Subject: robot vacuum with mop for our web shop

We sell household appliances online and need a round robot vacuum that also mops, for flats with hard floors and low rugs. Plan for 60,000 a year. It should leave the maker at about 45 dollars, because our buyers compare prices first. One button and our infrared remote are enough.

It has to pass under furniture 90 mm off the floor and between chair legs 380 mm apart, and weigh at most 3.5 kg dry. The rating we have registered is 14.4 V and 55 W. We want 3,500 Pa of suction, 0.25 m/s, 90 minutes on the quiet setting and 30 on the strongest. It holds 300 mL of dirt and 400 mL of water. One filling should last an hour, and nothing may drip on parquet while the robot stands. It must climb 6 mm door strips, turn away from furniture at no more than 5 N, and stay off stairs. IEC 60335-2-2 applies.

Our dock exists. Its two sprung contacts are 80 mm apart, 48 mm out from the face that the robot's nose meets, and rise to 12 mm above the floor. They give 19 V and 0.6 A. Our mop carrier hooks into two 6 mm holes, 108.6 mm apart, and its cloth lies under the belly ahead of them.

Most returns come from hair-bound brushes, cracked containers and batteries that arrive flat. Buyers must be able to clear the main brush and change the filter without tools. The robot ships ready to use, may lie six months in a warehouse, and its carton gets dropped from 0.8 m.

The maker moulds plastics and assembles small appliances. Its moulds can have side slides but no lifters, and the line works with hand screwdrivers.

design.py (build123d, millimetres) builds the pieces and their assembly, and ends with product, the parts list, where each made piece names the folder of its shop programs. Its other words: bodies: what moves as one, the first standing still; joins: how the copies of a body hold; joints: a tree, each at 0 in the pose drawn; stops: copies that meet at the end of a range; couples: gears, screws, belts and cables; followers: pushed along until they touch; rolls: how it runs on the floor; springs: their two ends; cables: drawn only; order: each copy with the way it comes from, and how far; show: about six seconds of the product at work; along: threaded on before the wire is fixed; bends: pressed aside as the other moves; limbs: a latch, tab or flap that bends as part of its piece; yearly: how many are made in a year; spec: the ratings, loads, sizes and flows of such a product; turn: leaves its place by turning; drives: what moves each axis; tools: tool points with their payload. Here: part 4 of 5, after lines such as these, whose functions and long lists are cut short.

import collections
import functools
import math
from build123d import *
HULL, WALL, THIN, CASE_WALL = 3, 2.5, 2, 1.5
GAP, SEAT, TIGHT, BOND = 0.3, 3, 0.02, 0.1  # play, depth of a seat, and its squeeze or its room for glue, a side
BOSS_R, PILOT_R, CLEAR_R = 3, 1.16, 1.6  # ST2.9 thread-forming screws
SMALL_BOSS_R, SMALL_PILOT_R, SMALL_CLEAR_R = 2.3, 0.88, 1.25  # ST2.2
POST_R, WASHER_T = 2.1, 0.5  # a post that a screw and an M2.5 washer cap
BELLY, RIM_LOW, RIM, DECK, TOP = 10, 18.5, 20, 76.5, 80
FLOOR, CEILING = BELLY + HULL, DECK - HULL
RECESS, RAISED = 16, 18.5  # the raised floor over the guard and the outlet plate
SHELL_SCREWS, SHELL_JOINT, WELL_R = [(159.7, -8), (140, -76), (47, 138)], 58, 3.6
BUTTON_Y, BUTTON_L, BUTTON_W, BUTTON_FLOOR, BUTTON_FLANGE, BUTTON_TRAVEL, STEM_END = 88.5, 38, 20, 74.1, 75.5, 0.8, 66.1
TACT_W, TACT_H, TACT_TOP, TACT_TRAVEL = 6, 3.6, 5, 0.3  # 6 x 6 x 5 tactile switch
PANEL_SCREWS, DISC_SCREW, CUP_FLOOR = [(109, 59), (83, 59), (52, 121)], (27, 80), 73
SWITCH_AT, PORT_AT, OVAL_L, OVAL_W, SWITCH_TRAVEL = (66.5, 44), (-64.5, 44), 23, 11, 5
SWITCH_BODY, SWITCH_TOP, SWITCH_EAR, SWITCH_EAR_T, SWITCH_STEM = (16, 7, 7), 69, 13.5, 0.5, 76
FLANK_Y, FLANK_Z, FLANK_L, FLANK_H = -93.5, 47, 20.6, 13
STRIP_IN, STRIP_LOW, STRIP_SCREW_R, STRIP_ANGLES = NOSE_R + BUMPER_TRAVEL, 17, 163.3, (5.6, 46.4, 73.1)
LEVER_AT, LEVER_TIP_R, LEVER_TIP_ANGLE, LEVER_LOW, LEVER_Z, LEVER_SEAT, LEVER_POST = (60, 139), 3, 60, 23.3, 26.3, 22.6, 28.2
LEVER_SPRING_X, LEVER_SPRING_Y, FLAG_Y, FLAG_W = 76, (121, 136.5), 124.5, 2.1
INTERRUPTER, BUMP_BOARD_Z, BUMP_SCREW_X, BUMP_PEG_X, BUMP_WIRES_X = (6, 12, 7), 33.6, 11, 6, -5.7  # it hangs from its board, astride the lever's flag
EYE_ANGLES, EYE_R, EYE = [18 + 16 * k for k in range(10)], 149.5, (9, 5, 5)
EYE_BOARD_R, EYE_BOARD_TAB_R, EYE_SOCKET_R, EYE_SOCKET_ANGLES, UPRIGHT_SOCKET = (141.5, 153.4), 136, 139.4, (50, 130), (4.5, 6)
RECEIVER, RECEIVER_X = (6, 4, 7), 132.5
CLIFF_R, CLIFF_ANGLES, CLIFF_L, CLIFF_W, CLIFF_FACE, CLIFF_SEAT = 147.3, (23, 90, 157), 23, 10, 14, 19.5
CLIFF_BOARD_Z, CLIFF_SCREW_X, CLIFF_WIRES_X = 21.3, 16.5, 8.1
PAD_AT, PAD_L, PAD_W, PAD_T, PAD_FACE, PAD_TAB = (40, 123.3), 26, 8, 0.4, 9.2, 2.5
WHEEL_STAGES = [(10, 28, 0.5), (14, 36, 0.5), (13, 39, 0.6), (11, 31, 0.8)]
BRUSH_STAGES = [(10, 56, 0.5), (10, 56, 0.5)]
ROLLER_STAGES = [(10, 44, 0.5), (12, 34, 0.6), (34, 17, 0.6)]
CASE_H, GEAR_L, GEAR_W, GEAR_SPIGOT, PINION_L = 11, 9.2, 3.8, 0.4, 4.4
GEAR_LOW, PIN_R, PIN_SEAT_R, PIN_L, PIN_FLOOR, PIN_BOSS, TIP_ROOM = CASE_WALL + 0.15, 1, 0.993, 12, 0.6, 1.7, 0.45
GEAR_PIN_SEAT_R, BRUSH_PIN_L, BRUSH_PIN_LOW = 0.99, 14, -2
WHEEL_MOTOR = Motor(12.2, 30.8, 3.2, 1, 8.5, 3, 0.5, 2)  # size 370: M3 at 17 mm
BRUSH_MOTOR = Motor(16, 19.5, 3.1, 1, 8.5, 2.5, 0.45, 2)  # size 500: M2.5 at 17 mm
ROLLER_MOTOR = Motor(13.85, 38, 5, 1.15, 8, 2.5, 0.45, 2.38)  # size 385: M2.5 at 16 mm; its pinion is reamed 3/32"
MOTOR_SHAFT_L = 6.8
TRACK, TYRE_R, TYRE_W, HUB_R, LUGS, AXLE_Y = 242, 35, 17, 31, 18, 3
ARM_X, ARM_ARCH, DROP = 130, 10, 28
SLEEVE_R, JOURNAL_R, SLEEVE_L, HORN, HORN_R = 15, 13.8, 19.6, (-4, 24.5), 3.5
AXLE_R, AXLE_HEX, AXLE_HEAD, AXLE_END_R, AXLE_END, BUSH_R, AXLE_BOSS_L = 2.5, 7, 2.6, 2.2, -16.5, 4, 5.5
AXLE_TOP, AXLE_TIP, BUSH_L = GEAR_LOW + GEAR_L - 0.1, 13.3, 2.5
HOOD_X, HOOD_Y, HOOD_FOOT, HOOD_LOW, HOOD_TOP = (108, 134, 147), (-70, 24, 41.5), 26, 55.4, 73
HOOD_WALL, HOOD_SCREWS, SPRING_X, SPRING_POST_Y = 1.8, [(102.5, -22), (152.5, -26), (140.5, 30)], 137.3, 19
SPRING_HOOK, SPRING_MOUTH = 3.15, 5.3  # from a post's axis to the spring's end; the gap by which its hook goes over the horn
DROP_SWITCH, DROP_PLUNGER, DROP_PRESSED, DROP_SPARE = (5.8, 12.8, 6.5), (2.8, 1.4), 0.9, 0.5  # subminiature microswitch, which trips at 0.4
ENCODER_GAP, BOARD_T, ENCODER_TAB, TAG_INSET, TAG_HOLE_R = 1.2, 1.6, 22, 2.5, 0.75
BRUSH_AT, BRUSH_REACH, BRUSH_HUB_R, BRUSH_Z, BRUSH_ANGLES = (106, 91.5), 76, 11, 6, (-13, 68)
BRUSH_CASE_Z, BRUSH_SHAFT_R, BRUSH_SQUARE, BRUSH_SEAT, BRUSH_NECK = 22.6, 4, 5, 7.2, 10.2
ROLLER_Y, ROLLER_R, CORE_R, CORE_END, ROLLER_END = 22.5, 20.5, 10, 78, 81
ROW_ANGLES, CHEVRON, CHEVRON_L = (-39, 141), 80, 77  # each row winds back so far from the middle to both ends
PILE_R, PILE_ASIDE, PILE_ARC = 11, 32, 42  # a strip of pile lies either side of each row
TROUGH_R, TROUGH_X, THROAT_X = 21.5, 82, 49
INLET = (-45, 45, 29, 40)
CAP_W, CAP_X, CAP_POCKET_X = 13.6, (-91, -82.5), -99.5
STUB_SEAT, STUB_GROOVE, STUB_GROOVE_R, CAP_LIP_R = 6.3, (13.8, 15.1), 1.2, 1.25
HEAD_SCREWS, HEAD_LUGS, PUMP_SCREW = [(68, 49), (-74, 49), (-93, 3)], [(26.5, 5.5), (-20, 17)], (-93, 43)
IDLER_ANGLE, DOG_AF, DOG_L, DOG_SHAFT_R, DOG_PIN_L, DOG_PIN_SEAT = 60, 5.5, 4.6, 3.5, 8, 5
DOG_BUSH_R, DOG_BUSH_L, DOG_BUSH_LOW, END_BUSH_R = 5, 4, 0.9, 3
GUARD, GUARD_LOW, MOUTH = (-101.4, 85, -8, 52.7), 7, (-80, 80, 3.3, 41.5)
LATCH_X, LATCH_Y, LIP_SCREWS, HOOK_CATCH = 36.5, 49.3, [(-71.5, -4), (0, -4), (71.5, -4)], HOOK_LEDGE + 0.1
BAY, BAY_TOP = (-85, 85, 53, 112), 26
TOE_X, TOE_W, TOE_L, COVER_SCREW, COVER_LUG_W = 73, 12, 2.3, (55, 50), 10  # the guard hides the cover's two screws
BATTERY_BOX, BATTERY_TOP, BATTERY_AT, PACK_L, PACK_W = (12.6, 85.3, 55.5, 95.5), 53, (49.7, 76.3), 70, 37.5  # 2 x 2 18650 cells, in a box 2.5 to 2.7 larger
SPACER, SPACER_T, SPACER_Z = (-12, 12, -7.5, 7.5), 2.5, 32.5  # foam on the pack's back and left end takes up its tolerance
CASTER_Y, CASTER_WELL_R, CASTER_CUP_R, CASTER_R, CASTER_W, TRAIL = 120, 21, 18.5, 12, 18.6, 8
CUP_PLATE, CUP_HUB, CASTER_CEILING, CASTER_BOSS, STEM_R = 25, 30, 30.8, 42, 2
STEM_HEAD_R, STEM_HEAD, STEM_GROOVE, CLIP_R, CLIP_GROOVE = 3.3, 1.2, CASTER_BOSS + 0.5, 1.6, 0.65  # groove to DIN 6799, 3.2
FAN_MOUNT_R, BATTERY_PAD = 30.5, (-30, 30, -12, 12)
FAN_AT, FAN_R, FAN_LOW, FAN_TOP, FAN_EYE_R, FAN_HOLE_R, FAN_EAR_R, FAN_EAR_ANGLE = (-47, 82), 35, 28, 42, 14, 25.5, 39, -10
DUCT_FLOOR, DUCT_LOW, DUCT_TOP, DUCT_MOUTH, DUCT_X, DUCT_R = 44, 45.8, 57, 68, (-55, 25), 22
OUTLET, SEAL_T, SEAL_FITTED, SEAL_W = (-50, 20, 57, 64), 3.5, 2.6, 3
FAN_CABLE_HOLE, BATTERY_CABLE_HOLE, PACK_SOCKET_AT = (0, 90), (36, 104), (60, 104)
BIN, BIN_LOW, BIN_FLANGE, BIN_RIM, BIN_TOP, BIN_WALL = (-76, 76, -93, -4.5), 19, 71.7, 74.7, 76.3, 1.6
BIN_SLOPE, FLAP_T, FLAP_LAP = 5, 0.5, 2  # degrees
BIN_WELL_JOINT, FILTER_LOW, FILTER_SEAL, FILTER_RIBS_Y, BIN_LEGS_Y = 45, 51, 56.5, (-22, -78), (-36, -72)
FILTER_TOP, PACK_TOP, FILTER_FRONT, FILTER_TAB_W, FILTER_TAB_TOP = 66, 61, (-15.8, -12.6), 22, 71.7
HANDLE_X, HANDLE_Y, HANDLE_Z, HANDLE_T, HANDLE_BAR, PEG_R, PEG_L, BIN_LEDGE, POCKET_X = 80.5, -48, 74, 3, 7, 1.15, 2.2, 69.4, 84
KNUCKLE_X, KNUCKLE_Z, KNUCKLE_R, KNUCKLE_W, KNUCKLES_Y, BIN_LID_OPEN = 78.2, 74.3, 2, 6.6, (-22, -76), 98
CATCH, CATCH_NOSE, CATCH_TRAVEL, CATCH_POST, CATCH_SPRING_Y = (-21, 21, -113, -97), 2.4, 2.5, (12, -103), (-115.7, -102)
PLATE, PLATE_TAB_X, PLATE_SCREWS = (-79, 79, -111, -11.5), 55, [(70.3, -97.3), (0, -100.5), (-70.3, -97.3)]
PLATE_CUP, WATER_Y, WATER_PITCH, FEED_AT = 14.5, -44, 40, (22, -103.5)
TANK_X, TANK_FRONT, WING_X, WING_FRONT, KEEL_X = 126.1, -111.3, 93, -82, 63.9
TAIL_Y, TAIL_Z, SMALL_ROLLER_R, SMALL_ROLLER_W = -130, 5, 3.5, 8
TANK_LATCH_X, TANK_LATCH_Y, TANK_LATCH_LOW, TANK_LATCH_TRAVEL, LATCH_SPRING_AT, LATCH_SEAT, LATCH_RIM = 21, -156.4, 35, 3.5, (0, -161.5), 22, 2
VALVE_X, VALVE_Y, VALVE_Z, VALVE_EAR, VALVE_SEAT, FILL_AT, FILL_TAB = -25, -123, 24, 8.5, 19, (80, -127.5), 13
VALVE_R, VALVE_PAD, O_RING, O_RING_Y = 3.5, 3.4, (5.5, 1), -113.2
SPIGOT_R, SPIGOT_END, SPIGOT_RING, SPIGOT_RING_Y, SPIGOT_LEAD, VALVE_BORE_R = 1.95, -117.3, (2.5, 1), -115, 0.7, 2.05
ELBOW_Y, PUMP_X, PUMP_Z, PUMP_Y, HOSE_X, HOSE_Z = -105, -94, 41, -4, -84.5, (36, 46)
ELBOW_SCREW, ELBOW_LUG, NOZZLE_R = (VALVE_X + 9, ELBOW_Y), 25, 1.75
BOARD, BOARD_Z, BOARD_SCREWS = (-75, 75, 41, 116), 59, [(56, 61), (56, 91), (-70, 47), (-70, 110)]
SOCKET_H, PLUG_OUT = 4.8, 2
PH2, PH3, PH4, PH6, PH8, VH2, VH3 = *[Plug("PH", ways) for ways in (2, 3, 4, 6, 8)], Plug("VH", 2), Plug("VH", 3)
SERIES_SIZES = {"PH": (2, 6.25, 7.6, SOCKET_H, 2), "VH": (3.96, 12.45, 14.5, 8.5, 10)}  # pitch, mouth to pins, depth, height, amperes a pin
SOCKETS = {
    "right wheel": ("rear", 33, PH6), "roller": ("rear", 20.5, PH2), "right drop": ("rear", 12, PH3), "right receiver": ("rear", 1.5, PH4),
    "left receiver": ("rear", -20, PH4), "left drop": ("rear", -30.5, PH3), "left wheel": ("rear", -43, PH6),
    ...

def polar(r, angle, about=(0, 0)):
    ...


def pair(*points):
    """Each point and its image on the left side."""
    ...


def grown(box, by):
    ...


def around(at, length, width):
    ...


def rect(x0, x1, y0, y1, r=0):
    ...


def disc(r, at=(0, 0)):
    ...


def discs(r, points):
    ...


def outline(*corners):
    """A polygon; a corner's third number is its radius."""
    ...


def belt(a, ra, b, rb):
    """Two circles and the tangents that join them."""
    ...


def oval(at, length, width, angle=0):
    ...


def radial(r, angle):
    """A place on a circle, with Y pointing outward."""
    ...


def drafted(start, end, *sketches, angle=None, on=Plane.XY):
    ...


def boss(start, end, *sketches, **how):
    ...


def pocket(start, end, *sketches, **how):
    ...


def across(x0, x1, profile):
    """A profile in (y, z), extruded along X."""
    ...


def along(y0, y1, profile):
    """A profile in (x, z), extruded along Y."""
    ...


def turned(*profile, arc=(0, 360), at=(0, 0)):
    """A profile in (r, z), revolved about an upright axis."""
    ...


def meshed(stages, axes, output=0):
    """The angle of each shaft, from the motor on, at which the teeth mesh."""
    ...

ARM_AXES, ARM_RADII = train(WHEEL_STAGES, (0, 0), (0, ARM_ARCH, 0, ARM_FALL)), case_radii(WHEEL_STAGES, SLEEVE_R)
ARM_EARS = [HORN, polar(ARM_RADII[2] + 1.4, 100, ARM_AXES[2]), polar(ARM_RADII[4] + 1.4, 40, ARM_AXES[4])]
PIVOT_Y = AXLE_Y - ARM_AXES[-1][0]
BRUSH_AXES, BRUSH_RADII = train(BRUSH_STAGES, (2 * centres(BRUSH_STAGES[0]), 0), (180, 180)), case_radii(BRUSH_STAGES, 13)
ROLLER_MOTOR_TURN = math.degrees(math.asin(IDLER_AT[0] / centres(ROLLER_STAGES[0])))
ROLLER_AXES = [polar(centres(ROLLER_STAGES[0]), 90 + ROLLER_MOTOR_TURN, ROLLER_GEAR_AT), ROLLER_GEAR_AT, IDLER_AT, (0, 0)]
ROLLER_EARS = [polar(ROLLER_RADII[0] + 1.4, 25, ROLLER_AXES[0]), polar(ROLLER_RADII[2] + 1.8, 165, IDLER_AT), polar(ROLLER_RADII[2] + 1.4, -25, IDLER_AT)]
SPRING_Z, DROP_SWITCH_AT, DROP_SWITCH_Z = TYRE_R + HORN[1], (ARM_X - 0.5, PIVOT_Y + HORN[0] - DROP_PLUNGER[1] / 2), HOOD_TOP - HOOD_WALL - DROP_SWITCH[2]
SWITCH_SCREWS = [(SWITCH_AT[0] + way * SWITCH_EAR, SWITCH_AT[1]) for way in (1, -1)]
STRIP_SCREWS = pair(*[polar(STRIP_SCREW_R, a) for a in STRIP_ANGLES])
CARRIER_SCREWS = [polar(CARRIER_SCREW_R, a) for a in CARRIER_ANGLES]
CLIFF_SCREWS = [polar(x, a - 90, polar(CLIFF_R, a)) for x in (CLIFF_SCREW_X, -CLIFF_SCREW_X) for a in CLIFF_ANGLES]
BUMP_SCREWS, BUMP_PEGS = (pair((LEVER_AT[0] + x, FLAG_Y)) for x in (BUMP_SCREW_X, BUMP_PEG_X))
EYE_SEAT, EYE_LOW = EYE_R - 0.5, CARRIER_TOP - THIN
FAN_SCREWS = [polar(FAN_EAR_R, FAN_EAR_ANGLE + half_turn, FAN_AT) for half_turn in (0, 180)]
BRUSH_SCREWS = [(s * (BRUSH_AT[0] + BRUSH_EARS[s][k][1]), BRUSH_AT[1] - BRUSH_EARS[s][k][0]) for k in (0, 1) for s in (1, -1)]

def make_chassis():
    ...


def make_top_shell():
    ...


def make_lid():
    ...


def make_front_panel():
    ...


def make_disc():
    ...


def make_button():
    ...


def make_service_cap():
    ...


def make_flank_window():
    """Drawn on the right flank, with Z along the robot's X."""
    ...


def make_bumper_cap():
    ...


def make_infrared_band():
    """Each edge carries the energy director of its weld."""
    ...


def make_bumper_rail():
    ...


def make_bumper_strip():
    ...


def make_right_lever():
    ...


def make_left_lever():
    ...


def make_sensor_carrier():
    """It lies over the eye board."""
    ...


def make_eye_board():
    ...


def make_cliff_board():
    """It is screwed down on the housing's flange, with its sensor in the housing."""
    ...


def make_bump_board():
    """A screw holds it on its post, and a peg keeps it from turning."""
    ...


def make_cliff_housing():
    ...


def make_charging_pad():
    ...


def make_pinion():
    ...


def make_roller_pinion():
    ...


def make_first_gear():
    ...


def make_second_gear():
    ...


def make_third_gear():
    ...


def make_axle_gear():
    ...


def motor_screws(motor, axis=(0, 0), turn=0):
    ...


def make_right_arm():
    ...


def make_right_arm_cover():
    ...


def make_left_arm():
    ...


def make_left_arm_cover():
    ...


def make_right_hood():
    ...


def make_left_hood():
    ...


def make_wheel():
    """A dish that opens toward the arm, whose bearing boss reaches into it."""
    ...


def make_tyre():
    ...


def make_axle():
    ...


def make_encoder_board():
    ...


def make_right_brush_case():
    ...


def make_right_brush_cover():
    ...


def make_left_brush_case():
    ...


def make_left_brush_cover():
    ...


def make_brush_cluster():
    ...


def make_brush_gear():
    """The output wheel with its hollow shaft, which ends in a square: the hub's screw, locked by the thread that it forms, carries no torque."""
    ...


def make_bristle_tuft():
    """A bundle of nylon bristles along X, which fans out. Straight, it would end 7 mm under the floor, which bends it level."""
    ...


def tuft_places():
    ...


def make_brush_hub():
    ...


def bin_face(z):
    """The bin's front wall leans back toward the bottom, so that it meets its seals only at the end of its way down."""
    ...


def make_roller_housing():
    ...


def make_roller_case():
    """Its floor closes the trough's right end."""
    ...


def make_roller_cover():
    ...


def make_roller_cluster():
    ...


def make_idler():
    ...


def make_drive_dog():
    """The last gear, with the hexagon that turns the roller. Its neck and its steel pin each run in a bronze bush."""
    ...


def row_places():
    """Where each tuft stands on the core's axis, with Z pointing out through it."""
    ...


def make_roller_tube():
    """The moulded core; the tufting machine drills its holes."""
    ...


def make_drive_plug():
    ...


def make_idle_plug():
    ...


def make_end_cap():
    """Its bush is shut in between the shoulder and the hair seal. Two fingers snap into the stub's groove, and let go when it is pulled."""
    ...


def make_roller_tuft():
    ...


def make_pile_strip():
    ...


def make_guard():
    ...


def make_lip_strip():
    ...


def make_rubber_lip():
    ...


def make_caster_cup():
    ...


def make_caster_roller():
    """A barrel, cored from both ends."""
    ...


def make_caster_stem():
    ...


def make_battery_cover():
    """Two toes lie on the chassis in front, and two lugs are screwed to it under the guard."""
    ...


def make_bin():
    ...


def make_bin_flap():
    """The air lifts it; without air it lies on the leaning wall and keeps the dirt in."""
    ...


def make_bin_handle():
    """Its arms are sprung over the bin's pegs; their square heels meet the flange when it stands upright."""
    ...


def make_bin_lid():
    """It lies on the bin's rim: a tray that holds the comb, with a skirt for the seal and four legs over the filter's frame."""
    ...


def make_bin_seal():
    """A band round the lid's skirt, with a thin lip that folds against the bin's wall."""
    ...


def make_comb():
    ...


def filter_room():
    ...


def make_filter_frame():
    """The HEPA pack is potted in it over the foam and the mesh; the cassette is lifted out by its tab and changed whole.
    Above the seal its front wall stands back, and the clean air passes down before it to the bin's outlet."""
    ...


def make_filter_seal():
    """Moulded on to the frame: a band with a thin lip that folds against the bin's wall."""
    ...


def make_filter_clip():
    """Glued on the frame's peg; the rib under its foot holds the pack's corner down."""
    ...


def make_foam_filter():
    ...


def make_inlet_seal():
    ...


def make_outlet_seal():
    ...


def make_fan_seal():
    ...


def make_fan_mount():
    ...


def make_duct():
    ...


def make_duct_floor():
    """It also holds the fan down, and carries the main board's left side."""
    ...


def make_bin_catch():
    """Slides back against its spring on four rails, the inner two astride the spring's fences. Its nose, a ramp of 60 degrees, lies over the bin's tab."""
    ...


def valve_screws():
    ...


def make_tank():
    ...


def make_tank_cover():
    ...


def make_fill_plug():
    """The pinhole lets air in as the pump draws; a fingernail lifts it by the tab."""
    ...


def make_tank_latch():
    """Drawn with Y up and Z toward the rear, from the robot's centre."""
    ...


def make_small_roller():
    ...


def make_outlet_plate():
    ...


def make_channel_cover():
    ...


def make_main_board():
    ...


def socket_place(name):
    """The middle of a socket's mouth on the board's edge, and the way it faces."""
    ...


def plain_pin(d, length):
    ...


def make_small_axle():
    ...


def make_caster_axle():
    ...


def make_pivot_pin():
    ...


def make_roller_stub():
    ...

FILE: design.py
# ======== Springs: (wire, outer diameter, active coils, free length, fitted length)
SPRINGS = {
    "suspension": (0.8, 6.8, 40.25, 46.4, SPRING_POST_Y - PIVOT_Y - HORN[0] + 2 * SPRING_HOOK),
    "lever": (0.4, 4.6, 9, 21, LEVER_SPRING_Y[1] - LEVER_SPRING_Y[0]),
    "catch": (0.4, 4.4, 8, 18, CATCH_SPRING_Y[1] - CATCH_SPRING_Y[0]),
    "latch": (0.45, 4.6, 8, 18, TANK_LATCH_LOW - LATCH_SEAT),
    "button": (0.4, 7, 3, 8, TOP - CASE_WALL - BUTTON_FLOOR),
}


def coil(name):
    wire, outer, _, _, fitted = SPRINGS[name]
    with BuildPart() as spring:
        boss(0, fitted, disc(outer / 2) - disc(outer / 2 - wire), angle=0)
    return spring.part


def make_suspension_spring():
    """Its two ends are crossed: an open hook goes over the arm's horn, and a loop over the hood's post."""
    wire, outer, _, _, fitted = SPRINGS["suspension"]
    r = (outer - wire) / 2
    bend = r - 0.1
    tip = bend + wire / 2
    with BuildPart() as hook:
        with BuildLine(Plane.XZ) as way:
            ThreePointArc((-bend, tip), (0, wire / 2), (bend, tip))
            Line((bend, tip), (bend, tip + SPRING_MOUTH + wire))
        with BuildSketch(Plane((-bend, 0, tip))):
            Circle(wire / 2)
        sweep(path=way.line)
    with BuildPart() as loop:
        with BuildLine(Plane.XZ) as way:
            ThreePointArc((r, outer / 2), (-r, outer / 2), (0, outer / 2 + r))
            Line((0, outer / 2 + r), (r, outer / 2 + r))
        with BuildSketch(Plane((r, 0, outer / 2))):
            Circle(wire / 2)
        sweep(path=way.line)
    with BuildPart() as spring:
        boss(tip + SPRING_MOUTH, fitted - 2 * r + 0.4, disc(outer / 2) - disc(outer / 2 - wire), angle=0)
        add([hook.part, Pos(0, 0, fitted) * Rot(0, 0, 90) * Rot(180, 0, 0) * loop.part])
    return spring.part


def make_lever_spring():
    return coil("lever")


def make_catch_spring():
    return coil("catch")


def make_latch_spring():
    return coil("latch")


def make_button_spring():
    return coil("button")


# ======== Bought parts, to their catalogue sizes
def pan_screw(d, length, head_r, head_h, pointed=True):
    tip = [(d / 2, 0.8 * d - length), (0.1 * d, -length)] if pointed else [(d / 2, 0.3 - length), (d / 2 - 0.3, -length)]
    with BuildPart() as screw:
        add(turned((0, head_h), (0.62 * head_r, head_h), (head_r, 0.5 * head_h), (head_r, 0), (d / 2, 0), *tip, (0, -length)))
        pocket(head_h, 0.4 * head_h, rect(-0.5 * head_r, 0.5 * head_r, -0.3, 0.3) + rect(-0.3, 0.3, -0.5 * head_r, 0.5 * head_r))
    return screw.part


@functools.cache
def tapping_screw(d, length):
    return pan_screw(d, length, *{2.9: (2.75, 2.4), 2.2: (2.1, 1.8)}[d])


@functools.cache
def motor_screw(d):
    """Fitted with thread locker."""
    return pan_screw(d, 4, *{2.5: (2.5, 2.1), 3: (2.8, 2.4)}[d], pointed=False)


@functools.cache
def ring(bore, outer, height):
    with BuildPart() as part:
        boss(0, height, disc(outer / 2) - disc(bore / 2), angle=0)
    return part.part


def o_ring(bore, cord):
    with BuildPart() as seal:
        Torus((bore + cord) / 2, cord / 2)
    return seal.part


def make_e_clip():
    with BuildPart() as clip:
        boss(0, 0.6, disc(3.5) - disc(1.6) - rect(-1.3, 1.3, 0, 4))
    return clip.part


@functools.cache
def motor_can(motor, tail=False):
    """A brushed motor's can: its face at z = 0, two tapped holes, and its two tags at the back."""
    r, length, boss_r = motor[:3]
    with BuildPart() as can:
        add(turned((0, 1.4), (boss_r, 1.4), (boss_r, 0), (r, 0, 1), (r, -length, 0.5), (boss_r, -length), (boss_r, -length - 1), (0, -length - 1)))
        tags = pair((r - TAG_INSET, 0))
        boss(-length, -length - ENCODER_GAP, *[rect(*around(at, 0.5, 2.6)) for at in tags])
        if tail:
            boss(-length - ENCODER_GAP, -length - ENCODER_GAP - BOARD_T - 0.5, *[rect(*around(at, 0.5, 1.2)) for at in tags])
        pocket(0, -4, *discs(motor.thread / 2, motor_screws(motor)), angle=0)
        pocket(2, -length - 2 if tail else 3 - length, disc(motor.shaft_r + 0.02), angle=0)
        pocket(-5, 6 - length, disc(r - 3.5), angle=0)
    return can.part


@functools.cache
def motor_rotor(motor, tail=False):
    r, length = motor[:2]
    with BuildPart() as rotor:
        boss(MOTOR_SHAFT_L, -length - 6.8 if tail else 3.2 - length, disc(motor.shaft_r), angle=0)
        boss(MOTOR_SHAFT_L - 0.3, 1.6, disc(motor.pinion_bore / 2 + 0.01), angle=0)  # knurl
        boss(-5.1, 6.1 - length, disc(r - 4), angle=0)
    return rotor.part


def fan_plan():
    return disc(FAN_R) + rect(2 - FAN_R, 0, FAN_R - 17, FAN_R)


def make_fan_housing():
    """A brushless blower: scroll with its inlet on top, driver board and motor underneath."""
    with BuildPart() as fan:
        boss(FAN_LOW, FAN_TOP, fan_plan(), angle=0)
        ears = [(x - FAN_AT[0], y - FAN_AT[1]) for x, y in FAN_SCREWS]
        boss(FAN_TOP - 5, FAN_TOP - 3, *[belt(at, BOSS_R + 1.6, (0.7 * at[0], 0.7 * at[1]), 7) - disc(BOSS_R, at) for at in ears])
        pocket(FAN_LOW + 1.5, FAN_TOP - 1.5, disc(FAN_R - 1.5) + rect(-FAN_R - 5, 0, FAN_R - 15.5, FAN_R - 1.5), angle=0)
        pocket(FAN_TOP - 2, FAN_TOP, disc(FAN_EYE_R))
        boss(FAN_LOW, FAN_LOW - 3, disc(16))
        boss(FAN_LOW - 3, FAN_LOW - 4.2, disc(FAN_HOLE_R - 1.5))
        add(turned((0, FAN_LOW - 4), (14, FAN_LOW - 4), (14, FLOOR + 1.5, 3), (0, FLOOR + 1.5)))
        pocket(FAN_LOW + 2, FLOOR + 3, disc(1.52), angle=0)
        pocket(FAN_LOW - 3, FLOOR + 4, disc(9), angle=0)
    return fan.part


def make_impeller():
    with BuildPart() as rotor:
        boss(FLOOR + 3.1, FAN_LOW + 6, disc(1.5), angle=0)
        boss(FLOOR + 4.2, FAN_LOW - 3.2, disc(8.5), angle=0)
        boss(FAN_LOW + 2.2, FAN_LOW + 3.2, disc(FAN_R - 7))
        boss(FAN_LOW + 3.2, FAN_TOP - 3.2, *[Rot(0, 0, a) * Pos(19, 0) * Rot(0, 0, 50) * rect(-9.5, 9.5, -0.5, 0.5) for a in range(0, 360, 40)], angle=0)
        boss(FAN_TOP - 3.2, FAN_TOP - 2.2, disc(FAN_R - 7) - disc(FAN_EYE_R))
    return rotor.part


def make_battery():
    """Two by two 18650 cells and their protection board in a sleeve, along X."""
    with BuildPart() as pack:
        boss(-PACK_L / 2, PACK_L / 2, rect(*around((0, 0), PACK_W, PACK_W), 9.2), angle=0, on=Plane.YZ)
    return pack.part


def make_battery_pad():
    with BuildPart() as pad:
        boss(0, 2, rect(*BATTERY_PAD, 2))
    return pad.part


@functools.cache
def make_battery_spacer():
    with BuildPart() as pad:
        boss(0, SPACER_T, rect(*SPACER, 2))
    return pad.part


def make_pump():
    """A diaphragm pump along Y: two nozzles, head, motor and a foot."""
    with BuildPart() as pump:
        add(along(PUMP_Y, PUMP_Y + 18, disc(9.5, (PUMP_X, PUMP_Z))))
        add(along(PUMP_Y + 18, PUMP_Y + 42, disc(7.75, (PUMP_X, PUMP_Z))))
        add([along(PUMP_Y - 6, PUMP_Y, disc(NOZZLE_R, (PUMP_X, z))) for z in HOSE_Z])
        add([along(PUMP_Y - 6, PUMP_Y + 5, disc(0.8, (PUMP_X, z))) for z in HOSE_Z], mode=Mode.SUBTRACT)
        add(along(PUMP_Y + 4, PUMP_Y + 9, disc(7, (PUMP_X, PUMP_Z))), mode=Mode.SUBTRACT)
        boss(PUMP_Z - 9.5, PUMP_Z - 7.5, rect(PUMP_X - 4, PUMP_X + 5, PUMP_Y + 34, PUMP_SCREW[1] + 3, 1) - disc(SMALL_CLEAR_R, PUMP_SCREW))
    return pump.part


def hose(*corners):
    """Silicone tube, 3 x 5, on bends of 8."""
    with BuildPart() as tube:
        with BuildLine() as way:
            FilletPolyline(*corners, radius=8)
        with BuildSketch(Plane(way.line @ 0, z_dir=way.line % 0)):
            Circle(2.5)
            Circle(1.45, mode=Mode.SUBTRACT)
        sweep()
    return tube.part


def hose_run(z):
    return (HOSE_X, FEED_AT[1], z), (HOSE_X, -32, z), (PUMP_X, -17, z), (PUMP_X, PUMP_Y - 0.5, z)


def make_suction_hose():
    return hose((VALVE_X - 5.6, ELBOW_Y, VALVE_Z), (-44, ELBOW_Y, VALVE_Z), (-62, FEED_AT[1], HOSE_Z[0]), *hose_run(HOSE_Z[0]))


def make_delivery_hose():
    return hose((*FEED_AT, RAISED + 0.5), (*FEED_AT, HOSE_Z[1]), *hose_run(HOSE_Z[1]))


def about_spigot(*profile):
    """A profile in (r, y), revolved about the water coupling's axis."""
    return Pos(VALVE_X, 0, VALVE_Z) * Rot(-90, 0, 0) * turned(*profile)


def make_elbow():
    """A hose elbow with a screw lug; its tapered spigot, which carries an O-ring, opens the tank's valve."""
    with BuildPart() as elbow:
        boss(RAISED, VALVE_Z + 3.5, rect(*around((VALVE_X, ELBOW_Y), 8, 6)), angle=0)
        r, groove, y = SPIGOT_R, SPIGOT_RING[0] / 2, SPIGOT_RING_Y
        add(about_spigot((0, ELBOW_Y), (r, ELBOW_Y), (r, y + 0.7), (groove, y + 0.7), (groove, y - 0.7), (r, y - 0.7), (r, SPIGOT_END + 1), (r - SPIGOT_LEAD, SPIGOT_END), (0, SPIGOT_END)))
        add(across(VALVE_X - 11, VALVE_X, disc(NOZZLE_R, (ELBOW_Y, VALVE_Z))))
        boss(ELBOW_LUG, ELBOW_LUG + THIN, belt(ELBOW_SCREW, 2.8, (VALVE_X + 2, ELBOW_Y), 2.8) - disc(SMALL_CLEAR_R, ELBOW_SCREW))
        add([along(ELBOW_Y + 0.9, SPIGOT_END, disc(0.7, (VALVE_X, VALVE_Z))), across(VALVE_X - 11, VALVE_X, disc(0.8, (ELBOW_Y, VALVE_Z)))], mode=Mode.SUBTRACT)
    return elbow.part


def make_valve():
    """Self-closing, with a strainer foot, a two-screw flange, a funnel mouth and a groove for its O-ring."""
    at = (VALVE_X, VALVE_Y)
    with BuildPart() as valve:
        add(along(TANK_FRONT - 0.5, VALVE_Y, disc(VALVE_R, (VALVE_X, VALVE_Z))))
        add(along(O_RING_Y + 0.7, O_RING_Y - 0.7, disc(VALVE_R + 1, (VALVE_X, VALVE_Z)) - disc(O_RING[0] / 2, (VALVE_X, VALVE_Z))), mode=Mode.SUBTRACT)
        boss(FLOOR + 0.5, VALVE_Z + 4, disc(4, at), angle=0)
        boss(VALVE_SEAT, VALVE_SEAT + 1.5, oval(at, 2 * VALVE_EAR + 7, 7.6))
        pocket(VALVE_SEAT, VALVE_SEAT + 1.5, *discs(SMALL_CLEAR_R, valve_screws()))
        r, y = VALVE_BORE_R, TANK_FRONT - 0.5
        add(about_spigot((0, y), (r + SPIGOT_LEAD, y), (r, y - 1), (r, VALVE_Y), (0, VALVE_Y)), mode=Mode.SUBTRACT)
        pocket(FLOOR, VALVE_Z + 2.5, disc(2.4, at), angle=0)
    return valve.part


def block(size, *features):
    with BuildPart() as part:
        boss(0, size[2], rect(*around((0, 0), *size[:2])), angle=0)
        for solid, mode in features:
            add(solid, mode=mode)
    return part.part


def make_infrared_pair():
    """Emitter and phototransistor side by side, looking along Y."""
    return block(EYE, *[(along(0, EYE[1] / 2 + 1, disc(0.95, (x, EYE[2] - 1))), Mode.ADD) for x in (2.2, -2.2)])


def make_receiver():
    return block(RECEIVER, (along(0, RECEIVER[1] / 2 + 1, disc(1.7, (0, RECEIVER[2] - 1.9))), Mode.ADD))


def make_interrupter():
    return block(INTERRUPTER, (drafted(THIN, INTERRUPTER[2], rect(-4, 4, -2, 2), angle=0), Mode.SUBTRACT))


def make_drop_switch():
    plunger = around((0, 0), *DROP_PLUNGER)
    return block(DROP_SWITCH, (drafted(1, 2 + DROP_PRESSED + DROP_SPARE, rect(*grown(plunger, 0.65))), Mode.SUBTRACT), (drafted(0, 1, rect(*grown(plunger, 0.05))), Mode.SUBTRACT))


def make_drop_plunger():
    plan = around((0, 0), *DROP_PLUNGER)
    with BuildPart() as plunger:
        boss(1 + DROP_PRESSED, 2 + DROP_PRESSED, rect(*grown(plan, 0.6)))
        boss(1 + DROP_PRESSED, SPRING_Z + HORN_R - DROP_SWITCH_Z, rect(*plan), angle=0)
    return plunger.part


def make_switch_body():
    """With two screw ears, and two solder tags at one end."""
    length, width, top = SWITCH_BODY
    ears = drafted(top - SWITCH_EAR_T, top, oval((0, 0), 2 * SWITCH_EAR + width - 1, width - 1) - discs(SMALL_CLEAR_R, pair((SWITCH_EAR, 0))))
    tags = drafted(0, THIN, *[rect(*around((length / 2 + 1, y), 4, 0.4)) for y in (0.9, -0.9)])
    return block(SWITCH_BODY, (ears + tags, Mode.ADD), (drafted(SWITCH_BODY[2] - 3.5, SWITCH_BODY[2] - 1, rect(*around((0, 0), SWITCH_TRAVEL + 7, 5))), Mode.SUBTRACT), (drafted(SWITCH_BODY[2] - 2, SWITCH_BODY[2], rect(*around((0, 0), SWITCH_TRAVEL + 3.4, 3.2))), Mode.SUBTRACT))


def make_switch_slider():
    with BuildPart() as slider:
        boss(SWITCH_BODY[2] - 3.45, SWITCH_BODY[2] - 1.05, rect(*around((0, 0), 7, 4.9)))
        boss(SWITCH_BODY[2] - 2, SWITCH_BODY[2] + SWITCH_STEM - SWITCH_TOP, rect(*around((0, 0), 3, 3)), angle=0)
    return slider.part


def make_tact_switch():
    return block((TACT_W, TACT_W, TACT_H), (drafted(TACT_H - 1.5 - TACT_TRAVEL, TACT_H - 0.5, disc(2.4)), Mode.SUBTRACT), (drafted(TACT_H - 1, TACT_H, disc(1.8)), Mode.SUBTRACT))


def make_tact_plunger():
    with BuildPart() as plunger:
        boss(TACT_H - 1.5, TACT_H - 0.5, disc(2.35))
        boss(TACT_H - 0.5, TACT_TOP, disc(1.75))
    return plunger.part


@functools.cache
def make_switch_knob():
    with BuildPart() as knob:
        boss(DECK - 1.9, DECK - 0.6, oval((0, 0), OVAL_L - SWITCH_TRAVEL - 0.6, OVAL_W - 0.6))
        boss(DECK - 0.6, DECK + 0.4, oval((0, 0), OVAL_W - 2, 4.6, 90))
        pocket(DECK - 1.9, SWITCH_STEM, rect(*around((0, 0), 3 + BOND, 3 + BOND)))
    return knob.part


@functools.cache
def socket(plug):
    """A side-entry JST socket with its plug in, facing +X from the board's edge."""
    pitch, _, depth, height, _ = SERIES_SIZES[plug.series]
    half = (pitch * (plug.ways - 1) + 3.9) / 2
    with BuildPart() as part:
        boss(0, height, rect(-depth, 0, -half, half), angle=0)
        boss(0.3, height - 0.3, rect(0, PLUG_OUT, 0.1 - half, half - 0.1), angle=0)
        boss(height - 0.3, height + 0.3, rect(-3, PLUG_OUT, -1, 1))
    return part.part


@functools.cache
def upright_socket(ways):
    """A top-entry JST PH socket with its plug in."""
    length, (width, height) = SERIES_SIZES["PH"][0] * (ways - 1) + 3.9, UPRIGHT_SOCKET
    return block((length, width, height), (drafted(height, height + PLUG_OUT, rect(*around((0, 0), length - 0.2, width - 0.6))), Mode.ADD))


def make_hepa_filter():
    """Pleated paper in a rim that runs round all four sides."""
    x0, x1, y0, y1 = grown(filter_room(), 0.28)
    pitch, height = (x1 - x0 - 4) / 36, PACK_TOP - FILTER_LOW - CASE_WALL - 2.3
    zigzag = [(x0 + 2 + pitch * k / 2, 0.5 + (height - 0.5) * (k % 2)) for k in range(73)]
    with BuildPart() as pack:
        boss(0, height, rect(x0, x1, y0, y1, 1) - rect(x0 + 2.2, x1 - 2.2, y0 + 2, y1 - 2), angle=0)
        add(along(y0 + 1, y1 - 1, outline(*zigzag, *[(x, z - 0.5) for x, z in zigzag[::-1]])))
    return pack.part


def make_filter_mesh():
    with BuildPart() as mesh:
        boss(0, 0.3, rect(*grown(filter_room(), 0.2), 1))
    return mesh.part


# ======== Places
SIDES = {"right": 1, "left": -1}
FLIP = Rot(180, 0, 0)


def facing(origin, way, x_dir=None):
    return Plane(origin=origin, x_dir=x_dir, z_dir=way).location


def from_above(points, z):
    return [Pos(x, y, z) for x, y in points]


def from_below(points, z):
    return [Pos(x, y, z) * FLIP for x, y in points]

def in_arm(side, at=(0, 0), z=0, angle=0):
    return facing((side * ARM_X, PIVOT_Y, TYRE_R), (side, 0, 0), (0, 1, 0)) * Pos(at[0], side * at[1], z) * Rot(0, 0, side * angle)


def on_encoder(side):
    return facing((side * (ARM_X - WHEEL_MOTOR.length - ENCODER_GAP), PIVOT_Y, TYRE_R), (-side, 0, 0), (0, -side, 0))


def in_brush_case(side, at=(0, 0), z=0, angle=0):
    return Pos(side * BRUSH_AT[0], BRUSH_AT[1], BRUSH_CASE_Z) * Rot(0, 0, -90) * Pos(at[0], side * at[1], z) * Rot(0, 0, angle)


def on_brush(side):
    return Pos(side * BRUSH_AT[0], BRUSH_AT[1]) * Rot(0, 0, BRUSH_ANGLES[side < 0])


def in_roller_case(at=(0, 0), z=0, angle=0):
    return facing((TROUGH_X, ROLLER_Y, ROLLER_R), (1, 0, 0), (0, 1, 0)) * Pos(*at, z) * Rot(0, 0, angle)


def on_roller(side=1, z=0, angle=0):
    return facing((0, ROLLER_Y, ROLLER_R), (side, 0, 0), (0, 1, 0)) * Pos(0, 0, z) * Rot(0, 0, angle)


def on_cliff_board(angle):
    return radial(CLIFF_R, angle) * Pos(0, 0, CLIFF_BOARD_Z + BOARD_T) * Rot(0, 180, 0)


def on_bump_board(side):
    return Pos(side * LEVER_AT[0], FLAG_Y, BUMP_BOARD_Z + BOARD_T) * Rot(0, 0, 90 - 90 * side) * FLIP


def on_flank(side):
    return Pos(0, 0, FLANK_Z) * Rot(0, 90 - 90 * side, 0) * Pos(0, 0, -FLANK_Z) * Plane.YZ.location


def on_slope(window, ahead):
    """A flat piece at a window of the bin's sloping wall, so far ahead of its outside; it is drawn with Y up."""
    z = (window[2] + window[3]) / 2
    return facing((0, bin_face(z) + ahead, z), (0, *polar(1, 180 - BIN_SLOPE)), (1, 0, 0)) * Pos(0, -z)


def sockets_of(plug):
    return [name for name in SOCKETS if SOCKETS[name][2] == plug]


def on_board(name):
    at, angle = socket_place(name)
    return Pos(*at, BOARD_Z + BOARD_T) * Rot(0, 0, angle)


ARM_TURNS, ROLLER_TURNS = meshed(WHEEL_STAGES, ARM_AXES), meshed(ROLLER_STAGES, ROLLER_AXES)
BRUSH_TURNS = {side: meshed(BRUSH_STAGES, BRUSH_AXES, BRUSH_ANGLES[side < 0] + 90) for side in (1, -1)}
CASE_TOP, GEAR_HIGH, PINION_LOW = CASE_H + CASE_WALL, GEAR_LOW + GEAR_L, GEAR_LOW + 0.2
TAIL_AXLE = (0, TAIL_Y, TAIL_Z)
CASTER_AXLE, SWITCH_LOW = (0, CASTER_Y - TRAIL, CASTER_R), SWITCH_TOP - SWITCH_BODY[2]
SLIDER_AT = (SWITCH_AT[0] + SWITCH_TRAVEL / 2, SWITCH_AT[1])
SUSPENSION_Y = PIVOT_Y + HORN[0] - SPRING_HOOK
CATCH_SPRING_Z = BIN_LEDGE + 2.3
PILE_ANGLES = [row + way * PILE_ASIDE for row in ROW_ANGLES for way in (1, -1)]

if __name__ == "__main__":
    both = (1, -1)
    big, small = tapping_screw(2.9, 9.5), tapping_screw(2.2, 6.5)
    washer, gear_pin, pinion, eye, receiver = ring(2.7, 6, WASHER_T), plain_pin(2 * PIN_R, PIN_L), make_pinion(), make_infrared_pair(), make_receiver()
    lever_spring, suspension_spring, interrupter = make_lever_spring(), make_suspension_spring(), make_interrupter()
    drop_switch, drop_plunger = make_drop_switch(), make_drop_plunger()
    assembly = Compound(children=[
        Location() * make_chassis(),  # Chassis-1
        Location() * make_top_shell(),  # Top shell-1
        *[place * big for place in from_below(pair(*SHELL_SCREWS), SHELL_JOINT - WALL)],  # Shell screw
        Location() * make_lid(),  # Lid-1
        Location() * make_front_panel(),  # Front panel-1
        Location() * make_disc(),  # Disc-1
        *[place * small for place in from_below(pair(*PANEL_SCREWS, DISC_SCREW), CUP_FLOOR - 1.7)],  # Panel screw
        Location() * make_button(),  # Button-1
        Pos(0, BUTTON_Y, BUTTON_FLOOR) * make_button_spring(),  # Button spring-1
        Pos(*SWITCH_AT, SWITCH_LOW) * make_switch_body(),  # Main switch-1
        Pos(*SLIDER_AT, SWITCH_LOW) * make_switch_slider(),  # Switch slider-1
        *[place * small for place in from_below(SWITCH_SCREWS, SWITCH_TOP - SWITCH_EAR_T)],  # Switch screw
        Pos(*SLIDER_AT) * make_switch_knob(),  # Switch knob-1
        Location() * make_service_cap(),  # Service cap-1
        *[on_flank(s) * make_flank_window() for s in both],  # Flank window
        *[Pos(s * (RECEIVER_X + SEAT - 1 - RECEIVER[1] / 2), FLANK_Y, FLANK_Z - RECEIVER[2] / 2) * Rot(0, 0, -90 * s) * receiver for s in both],  # Flank receiver

        Location() * make_bumper_cap(),  # Bumper cap-1
        Location() * make_infrared_band(),  # Infrared band-1
        Location() * make_bumper_rail(),  # Bumper rail-1
        Location() * make_bumper_strip(),  # Bumper strip-1
        *[place * small for place in from_below(STRIP_SCREWS, STRIP_LOW + 1.6)],  # Strip screw
        Location() * make_right_lever(),  # Right lever-1
        Location() * make_left_lever(),  # Left lever-1
        *[place * washer for place in from_above(pair(LEVER_AT), LEVER_POST)],  # Lever washer
        *[place * small for place in from_above(pair(LEVER_AT), LEVER_POST + WASHER_T)],  # Lever screw
        *[facing((s * LEVER_SPRING_X, LEVER_SPRING_Y[0], LEVER_Z), (0, 1, 0)) * lever_spring for s in both],  # Lever spring
        *[on_bump_board(s) * make_bump_board() for s in both],  # Bump board
        *[on_bump_board(s) * Pos(0, 0, BOARD_T) * interrupter for s in both],  # Bump sensor
        *[place * small for place in from_above(BUMP_SCREWS, BUMP_BOARD_Z + BOARD_T)],  # Bump screw
        Location() * make_sensor_carrier(),  # Sensor carrier-1
        Pos(0, 0, EYE_LOW - BOARD_T) * make_eye_board(),  # Eye board-1
        *[place * tapping_screw(2.2, 9.5) for place in from_below(CARRIER_SCREWS, EYE_LOW - BOARD_T)],  # Carrier screw
        *[radial(EYE_SEAT, a) * Pos(0, 0, EYE_LOW) * eye for a in EYE_ANGLES],  # Obstacle sensor
        Pos(0, EYE_R, EYE_LOW) * receiver,  # Nose receiver-1
        *[radial(EYE_SOCKET_R, a) * Pos(0, 0, EYE_LOW) * upright_socket(8) for a in EYE_SOCKET_ANGLES],  # Eye socket
        Pos(0, EYE_SOCKET_R, EYE_LOW) * upright_socket(4),  # Nose socket-1
        *[radial(CLIFF_R, a) * make_cliff_housing() for a in CLIFF_ANGLES],  # Cliff housing
        *[on_cliff_board(a) * make_cliff_board() for a in CLIFF_ANGLES],  # Cliff board
        *[radial(CLIFF_R, a) * Pos(0, -EYE[2] / 2, CLIFF_BOARD_Z - EYE[1] / 2) * Rot(-90, 0, 0) * eye for a in CLIFF_ANGLES],  # Cliff sensor
        *[place * small for place in from_above(CLIFF_SCREWS, CLIFF_BOARD_Z + BOARD_T)],  # Cliff screw
        *[Pos(*at) * make_charging_pad() for at in pair(PAD_AT)],  # Charging pad

        Location() * make_right_hood(),  # Right hood-1
        Location() * make_left_hood(),  # Left hood-1
        *[place * big for place in from_above(pair(*HOOD_SCREWS), HOOD_FOOT + WALL)],  # Hood screw
        in_arm(1) * make_right_arm(),  # Right arm-1
        in_arm(-1) * make_left_arm(),  # Left arm-1
        in_arm(1) * make_right_arm_cover(),  # Right arm cover-1
        in_arm(-1) * make_left_arm_cover(),  # Left arm cover-1
        *[in_arm(s, at, CASE_TOP) * small for at in ARM_EARS for s in both],  # Arm screw
        *[in_arm(s, z=CASE_H - 1) * make_pivot_pin() for s in both],  # Pivot pin
        *[in_arm(s) * motor_can(WHEEL_MOTOR, True) for s in both],  # Wheel motor
        *[in_arm(s) * motor_rotor(WHEEL_MOTOR, True) for s in both],  # Wheel rotor
        *[in_arm(s, at, CASE_WALL) * motor_screw(WHEEL_MOTOR.thread) for at in motor_screws(WHEEL_MOTOR) for s in both],  # Wheel motor screw
        *[in_arm(s, z=PINION_LOW, angle=ARM_TURNS[0]) * pinion for s in both],  # Wheel pinion
        *[in_arm(s, at, PIN_FLOOR) * gear_pin for at in ARM_AXES[1:-1] for s in both],  # Arm pin
        *[in_arm(s, ARM_AXES[1], GEAR_LOW, ARM_TURNS[1]) * make_first_gear() for s in both],  # First gear
        *[in_arm(s, ARM_AXES[2], GEAR_HIGH, ARM_TURNS[2]) * FLIP * make_second_gear() for s in both],  # Second gear
        *[in_arm(s, ARM_AXES[3], GEAR_LOW, ARM_TURNS[3]) * make_third_gear() for s in both],  # Third gear
        *[in_arm(s, ARM_AXES[4], GEAR_LOW) * make_axle_gear() for s in both],  # Axle gear
        *[in_arm(s, ARM_AXES[4]) * make_axle() for s in both],  # Axle
        *[in_arm(s, ARM_AXES[4], z) * ring(2 * AXLE_R, 2 * BUSH_R, BUSH_L) for z in (CASE_H, -AXLE_BOSS_L) for s in both],  # Axle bush
        *[in_arm(s, ARM_AXES[4], TRACK / 2 - ARM_X) * make_wheel() for s in both],  # Wheel
        *[in_arm(s, ARM_AXES[4], TRACK / 2 - ARM_X) * make_tyre() for s in both],  # Tyre
        *[on_encoder(s) * make_encoder_board() for s in both],  # Encoder board
        *[on_encoder(s) * Pos(0, ENCODER_TAB, BOARD_T) * Rot(0, 0, 90) * socket(PH6) for s in both],  # Encoder socket
        *[on_encoder(s) * Pos(0, 0, BOARD_T + 1.5) * ring(2 * WHEEL_MOTOR.shaft_r + 0.06, 14, 2.5) for s in both],  # Encoder magnet
        *[facing((s * SPRING_X, SUSPENSION_Y, SPRING_Z), (0, 1, 0), (0, 0, 1)) * suspension_spring for s in both],  # Suspension spring
        *[place * washer for place in from_above(pair((SPRING_X, SPRING_POST_Y)), SPRING_Z + 4.5)],  # Spring washer
        *[place * small for place in from_above(pair((SPRING_X, SPRING_POST_Y)), SPRING_Z + 4.5 + WASHER_T)],  # Spring screw
        *[place * drop_switch for place in from_above(pair(DROP_SWITCH_AT), DROP_SWITCH_Z)],  # Drop switch
        *[place * drop_plunger for place in from_above(pair(DROP_SWITCH_AT), DROP_SWITCH_Z)],  # Drop plunger

        in_brush_case(1) * make_right_brush_case(),  # Right brush case-1
        in_brush_case(-1) * make_left_brush_case(),  # Left brush case-1
        in_brush_case(1) * make_right_brush_cover(),  # Right brush cover-1
        in_brush_case(-1) * make_left_brush_cover(),  # Left brush cover-1
        *[place * tapping_screw(2.9, 19) for place in from_above(BRUSH_SCREWS, BRUSH_CASE_Z + CASE_TOP)],  # Brush case screw
        *[in_brush_case(s, BRUSH_AXES[0], CASE_TOP) * FLIP * motor_can(BRUSH_MOTOR) for s in both],  # Brush motor
        *[in_brush_case(s, BRUSH_AXES[0], CASE_TOP) * FLIP * motor_rotor(BRUSH_MOTOR) for s in both],  # Brush rotor
        *[in_brush_case(s, at, CASE_H) * FLIP * motor_screw(BRUSH_MOTOR.thread) for at in motor_screws(BRUSH_MOTOR, BRUSH_AXES[0]) for s in both],  # Brush motor screw
        *[in_brush_case(s, BRUSH_AXES[0], CASE_TOP - PINION_LOW, BRUSH_TURNS[s][0]) * FLIP * pinion for s in both],  # Brush pinion
        *[in_brush_case(s, BRUSH_AXES[1], BRUSH_PIN_LOW) * plain_pin(2 * PIN_R, BRUSH_PIN_L) for s in both],  # Brush pin
        *[in_brush_case(s, BRUSH_AXES[1], GEAR_HIGH, BRUSH_TURNS[s][1]) * FLIP * make_brush_cluster() for s in both],  # Brush cluster
        *[on_brush(s) * make_brush_gear() for s in both],  # Brush gear
        *[on_brush(s) * make_brush_hub() for s in both],  # Brush hub
        *[on_brush(s) * place * make_bristle_tuft() for place in tuft_places() for s in both],  # Bristle tuft
        *[place * big for place in from_below(pair(BRUSH_AT), BRUSH_SEAT - 1.5)],  # Brush screw

        Location() * make_roller_housing(),  # Roller housing-1
        *[place * big for place in from_below(HEAD_SCREWS, RECESS)],  # Housing screw
        in_roller_case() * make_roller_case(),  # Roller case-1
        in_roller_case() * make_roller_cover(),  # Roller cover-1
        *[in_roller_case(at, CASE_WALL) * small for at in HEAD_LUGS],  # Roller case screw
        *[in_roller_case(at, CASE_TOP) * small for at in ROLLER_EARS],  # Roller cover screw
        in_roller_case(ROLLER_AXES[0], angle=90 + ROLLER_MOTOR_TURN) * motor_can(ROLLER_MOTOR),  # Roller motor-1
        in_roller_case(ROLLER_AXES[0]) * motor_rotor(ROLLER_MOTOR),  # Roller rotor-1
        *[in_roller_case(at, CASE_WALL) * motor_screw(ROLLER_MOTOR.thread) for at in motor_screws(ROLLER_MOTOR, ROLLER_AXES[0], 90 + ROLLER_MOTOR_TURN)],  # Roller motor screw
        in_roller_case(ROLLER_AXES[0], PINION_LOW, ROLLER_TURNS[0]) * make_roller_pinion(),  # Roller pinion-1
        *[in_roller_case(at, PIN_FLOOR) * gear_pin for at in ROLLER_AXES[1:3]],  # Roller pin
        in_roller_case(ROLLER_AXES[1], GEAR_LOW, ROLLER_TURNS[1]) * make_roller_cluster(),  # Roller cluster-1
        in_roller_case(ROLLER_AXES[2], GEAR_HIGH, ROLLER_TURNS[2]) * FLIP * make_idler(),  # Idler-1
        in_roller_case() * make_drive_dog(),  # Drive dog-1
        in_roller_case(z=GEAR_HIGH - DOG_PIN_SEAT) * plain_pin(3, DOG_PIN_L),  # Dog pin-1
        in_roller_case(z=DOG_BUSH_LOW) * ring(2 * DOG_SHAFT_R, 2 * DOG_BUSH_R, DOG_BUSH_L),  # Dog bush-1
        in_roller_case(z=-1) * ring(2 * DOG_SHAFT_R, 14, 1),  # Dog seal-1
        Pos(0, ROLLER_Y, ROLLER_R) * make_roller_tube(),  # Roller tube-1
        on_roller() * make_drive_plug(),  # Drive plug-1
        on_roller(-1) * make_idle_plug(),  # Idle plug-1
        on_roller(-1, ROLLER_END - STUB_SEAT) * make_roller_stub(),  # Roller stub-1
        on_roller(-1, ROLLER_END) * ring(3, 12, 1),  # Hair seal-1
        *[place * ring(3.06, 2 * END_BUSH_R, SEAT) for place in (on_roller(-1, -CAP_X[1]), in_roller_case(z=CASE_H))],  # Roller bush
        on_roller(-1) * make_end_cap(),  # End cap-1
        *[Pos(0, ROLLER_Y, ROLLER_R) * place * make_roller_tuft() for place in row_places()],  # Roller tuft
        *[on_roller(angle=a) * make_pile_strip() for a in PILE_ANGLES],  # Pile strip
        Location() * make_guard(),  # Guard-1
        Location() * make_rubber_lip(),  # Rubber lip-1
        Location() * make_lip_strip(),  # Lip strip-1
        *[place * small for place in from_below(LIP_SCREWS, GUARD_LOW + 1.6)],  # Lip screw

        Pos(0, CASTER_Y) * make_caster_cup(),  # Caster cup-1
        Pos(0, CASTER_Y) * make_caster_stem(),  # Caster stem-1
        Pos(0, CASTER_Y, CUP_HUB) * ring(4.3, 9, 0.8),  # Thrust washer-1
        Pos(0, CASTER_Y, STEM_GROOVE + 0.02) * make_e_clip(),  # Caster clip-1
        facing(CASTER_AXLE, (1, 0, 0)) * Pos(0, 0, -12) * make_caster_axle(),  # Caster axle-1
        facing(CASTER_AXLE, (1, 0, 0)) * make_caster_roller(),  # Caster roller-1
        Pos(*BATTERY_AT, BELLY + THIN + PACK_W / 2) * make_battery(),  # Battery-1
        Pos(*BATTERY_AT, BATTERY_TOP - THIN - 2) * make_battery_pad(),  # Battery pad-1
        facing((BATTERY_AT[0], BATTERY_AT[1] - PACK_W / 2, SPACER_Z), (0, -1, 0), (1, 0, 0)) * make_battery_spacer(),  # Battery spacer-1
        facing((BATTERY_AT[0] - PACK_L / 2, BATTERY_AT[1], SPACER_Z), (-1, 0, 0), (0, 1, 0)) * make_battery_spacer(),  # Battery spacer-2
        Pos(*PACK_SOCKET_AT, BAY_TOP - WALL) * FLIP * socket(VH3),  # Pack socket-1
        Location() * make_battery_cover(),  # Battery cover-1
        *[place * big for place in from_below(pair(COVER_SCREW), RECESS - CASE_WALL)],  # Cover screw

        Pos(*FAN_AT, BAY_TOP) * make_fan_mount(),  # Fan mount-1
        Pos(*FAN_AT) * make_fan_housing(),  # Fan-1
        Pos(*FAN_AT) * make_impeller(),  # Impeller-1
        Pos(*FAN_AT, DUCT_FLOOR - 3) * make_fan_seal(),  # Fan seal-1
        Location() * make_duct_floor(),  # Duct floor-1
        Location() * make_duct(),  # Duct-1
        *[place * big for place in from_above(FAN_SCREWS, DUCT_LOW)],  # Duct screw
        on_slope(INLET, SEAL_FITTED) * make_inlet_seal(),  # Inlet seal-1
        on_slope(OUTLET, SEAL_FITTED) * make_outlet_seal(),  # Outlet seal-1
        Location() * make_bin(),  # Bin-1
        on_slope(INLET, -BIN_WALL) * make_bin_flap(),  # Bin flap-1

        Location() * make_filter_frame(),  # Filter frame-1
        Location() * make_filter_seal(),  # Filter seal-1
        Pos(0, 0, FILTER_LOW + CASE_WALL) * make_filter_mesh(),  # Filter mesh-1
        Pos(0, 0, FILTER_LOW + CASE_WALL + 0.3) * make_foam_filter(),  # Foam filter-1
        Pos(0, 0, FILTER_LOW + CASE_WALL + 2.3) * make_hepa_filter(),  # HEPA filter-1
        Location() * make_filter_clip(),  # Filter clip-1
        Location() * make_bin_lid(),  # Bin lid-1
        *[facing((KNUCKLE_X, y, KNUCKLE_Z), (0, way, 0)) * Pos(0, 0, -PIN_L / 2) * make_small_axle() for y, way in zip(KNUCKLES_Y, (1, -1))],  # Bin pin
        Location() * make_bin_seal(),  # Bin seal-1
        Location() * make_comb(),  # Comb-1
        Location() * make_bin_handle(),  # Bin handle-1
        Location() * make_bin_catch(),  # Bin catch-1
        facing((0, CATCH_SPRING_Y[0], CATCH_SPRING_Z), (0, 1, 0)) * make_catch_spring(),  # Catch spring-1
        *[place * washer for place in from_below(pair(CATCH_POST), BIN_LEDGE - THIN - 0.15)],  # Catch washer
        *[place * small for place in from_below(pair(CATCH_POST), BIN_LEDGE - THIN - 0.15 - WASHER_T)],  # Catch screw

        Location() * make_tank(),  # Tank-1
        Location() * make_tank_cover(),  # Tank cover-1
        Pos(*FILL_AT) * make_fill_plug(),  # Fill plug-1
        Plane.XZ.location * make_tank_latch(),  # Tank latch-1
        Pos(*LATCH_SPRING_AT, LATCH_SEAT) * make_latch_spring(),  # Latch spring-1
        Location() * make_valve(),  # Tank valve-1
        facing((VALVE_X, O_RING_Y, VALVE_Z), (0, 1, 0)) * o_ring(*O_RING),  # Valve ring-1
        *[place * small for place in from_above(valve_screws(), VALVE_SEAT + 1.5)],  # Valve screw
        facing(TAIL_AXLE, (1, 0, 0)) * make_small_roller(),  # Small roller-1
        facing(TAIL_AXLE, (1, 0, 0)) * Pos(0, 0, -PIN_L / 2) * make_small_axle(),  # Small axle-1
        Location() * make_elbow(),  # Hose elbow-1
        facing((VALVE_X, SPIGOT_RING_Y, VALVE_Z), (0, 1, 0)) * o_ring(*SPIGOT_RING),  # Spigot ring-1
        Pos(*ELBOW_SCREW, ELBOW_LUG + THIN) * small,  # Elbow screw-1
        Location() * make_pump(),  # Pump-1
        Pos(*PUMP_SCREW, PUMP_Z - 7.5) * small,  # Pump screw-1
        Location() * make_suction_hose(),  # Suction hose-1
        Location() * make_delivery_hose(),  # Delivery hose-1
        Location() * make_outlet_plate(),  # Outlet plate-1
        Location() * make_channel_cover(),  # Channel cover-1
        *[place * big for place in from_below(PLATE_SCREWS, FLOOR)],  # Plate screw

        Pos(0, 0, BOARD_Z) * make_main_board(),  # Main board-1
        Pos(0, BUTTON_Y, BOARD_Z + BOARD_T) * make_tact_switch(),  # Start switch-1
        Pos(0, BUTTON_Y, BOARD_Z + BOARD_T) * make_tact_plunger(),  # Switch plunger-1
        *[place * tapping_screw(2.9, 8) for place in from_above(BOARD_SCREWS, BOARD_Z + BOARD_T)],  # Board screw
        *[on_board(name) * socket(PH2) for name in sockets_of(PH2)],  # Two-way socket
        *[on_board(name) * socket(PH3) for name in sockets_of(PH3)],  # Three-way socket
        on_board("switch") * socket(VH2),  # Switch socket-1
        on_board("battery") * socket(VH3),  # Power socket-1
        *[on_board(name) * socket(PH4) for name in sockets_of(PH4)],  # Four-way socket
        *[on_board(name) * socket(PH6) for name in sockets_of(PH6)],  # Six-way socket
        *[on_board(name) * socket(PH8) for name in sockets_of(PH8)],  # Eight-way socket
    ])


# ======== The product
WHITE, BLACK, GREY, IVORY, SMOKE = "#f1f1f1 plastic", "#202022 plastic", "#d2d2d4 plastic", "#eeeadc plastic", "#19191b plastic"
UP, DOWN, AHEAD, BACK = [0, 0, 1], [0, 0, -1], [0, 1, 0], [0, -1, 0]
BLOWER = "brushless blower motor 14.4 V 36 W, 4000 Pa at 25000 rpm, with fan wheel, scroll and driver"
MICROSWITCH = "subminiature microswitch 30 V 0.1 A"
POWER, SIGNAL = ["#b03030 plastic", BLACK], ["#e0c020 plastic"]
SENSOR = [*POWER, *SIGNAL, "#3050b0 plastic"]  # an emitter's two cores, signal and ground
SOCKET_NAMES = {PH2: "Two-way socket", PH3: "Three-way socket", VH2: "Switch socket", VH3: "Power socket", PH4: "Four-way socket", PH6: "Six-way socket", PH8: "Eight-way socket"}


def made(material, finish, *names, **more):
    return {name: {"folder": name.lower().replace(" ", "_"), "material": material, "finish": finish, **more} for name in names}


def bought(what, *names, **more):
    return {name: {"bought": what, **more} for name in names}


def copies(name, count, first=1, step=1):
    return [f"{name}-{first + step * k}" for k in range(count)]


def sideways(side):
    return [side, 0, 0]


def put(names, way=None, travel=30, **more):
    return {"put": [names] if isinstance(names, str) else names, **({"from": way, "travel": travel} if way else {}), **more}


def group(name, *steps):
    return {"group": name, "steps": list(steps)}


def hinge(name, on, at, axis, **more):
    return {"name": name, "type": "hinge", "on": on, "moves": name, "at": list(at), "axis": axis, **more}


def slide(name, on, at, axis, travel, **more):
    return {"name": name, "type": "slide", "on": on, "moves": name, "at": list(at), "axis": axis, "range": [0, travel], **more}
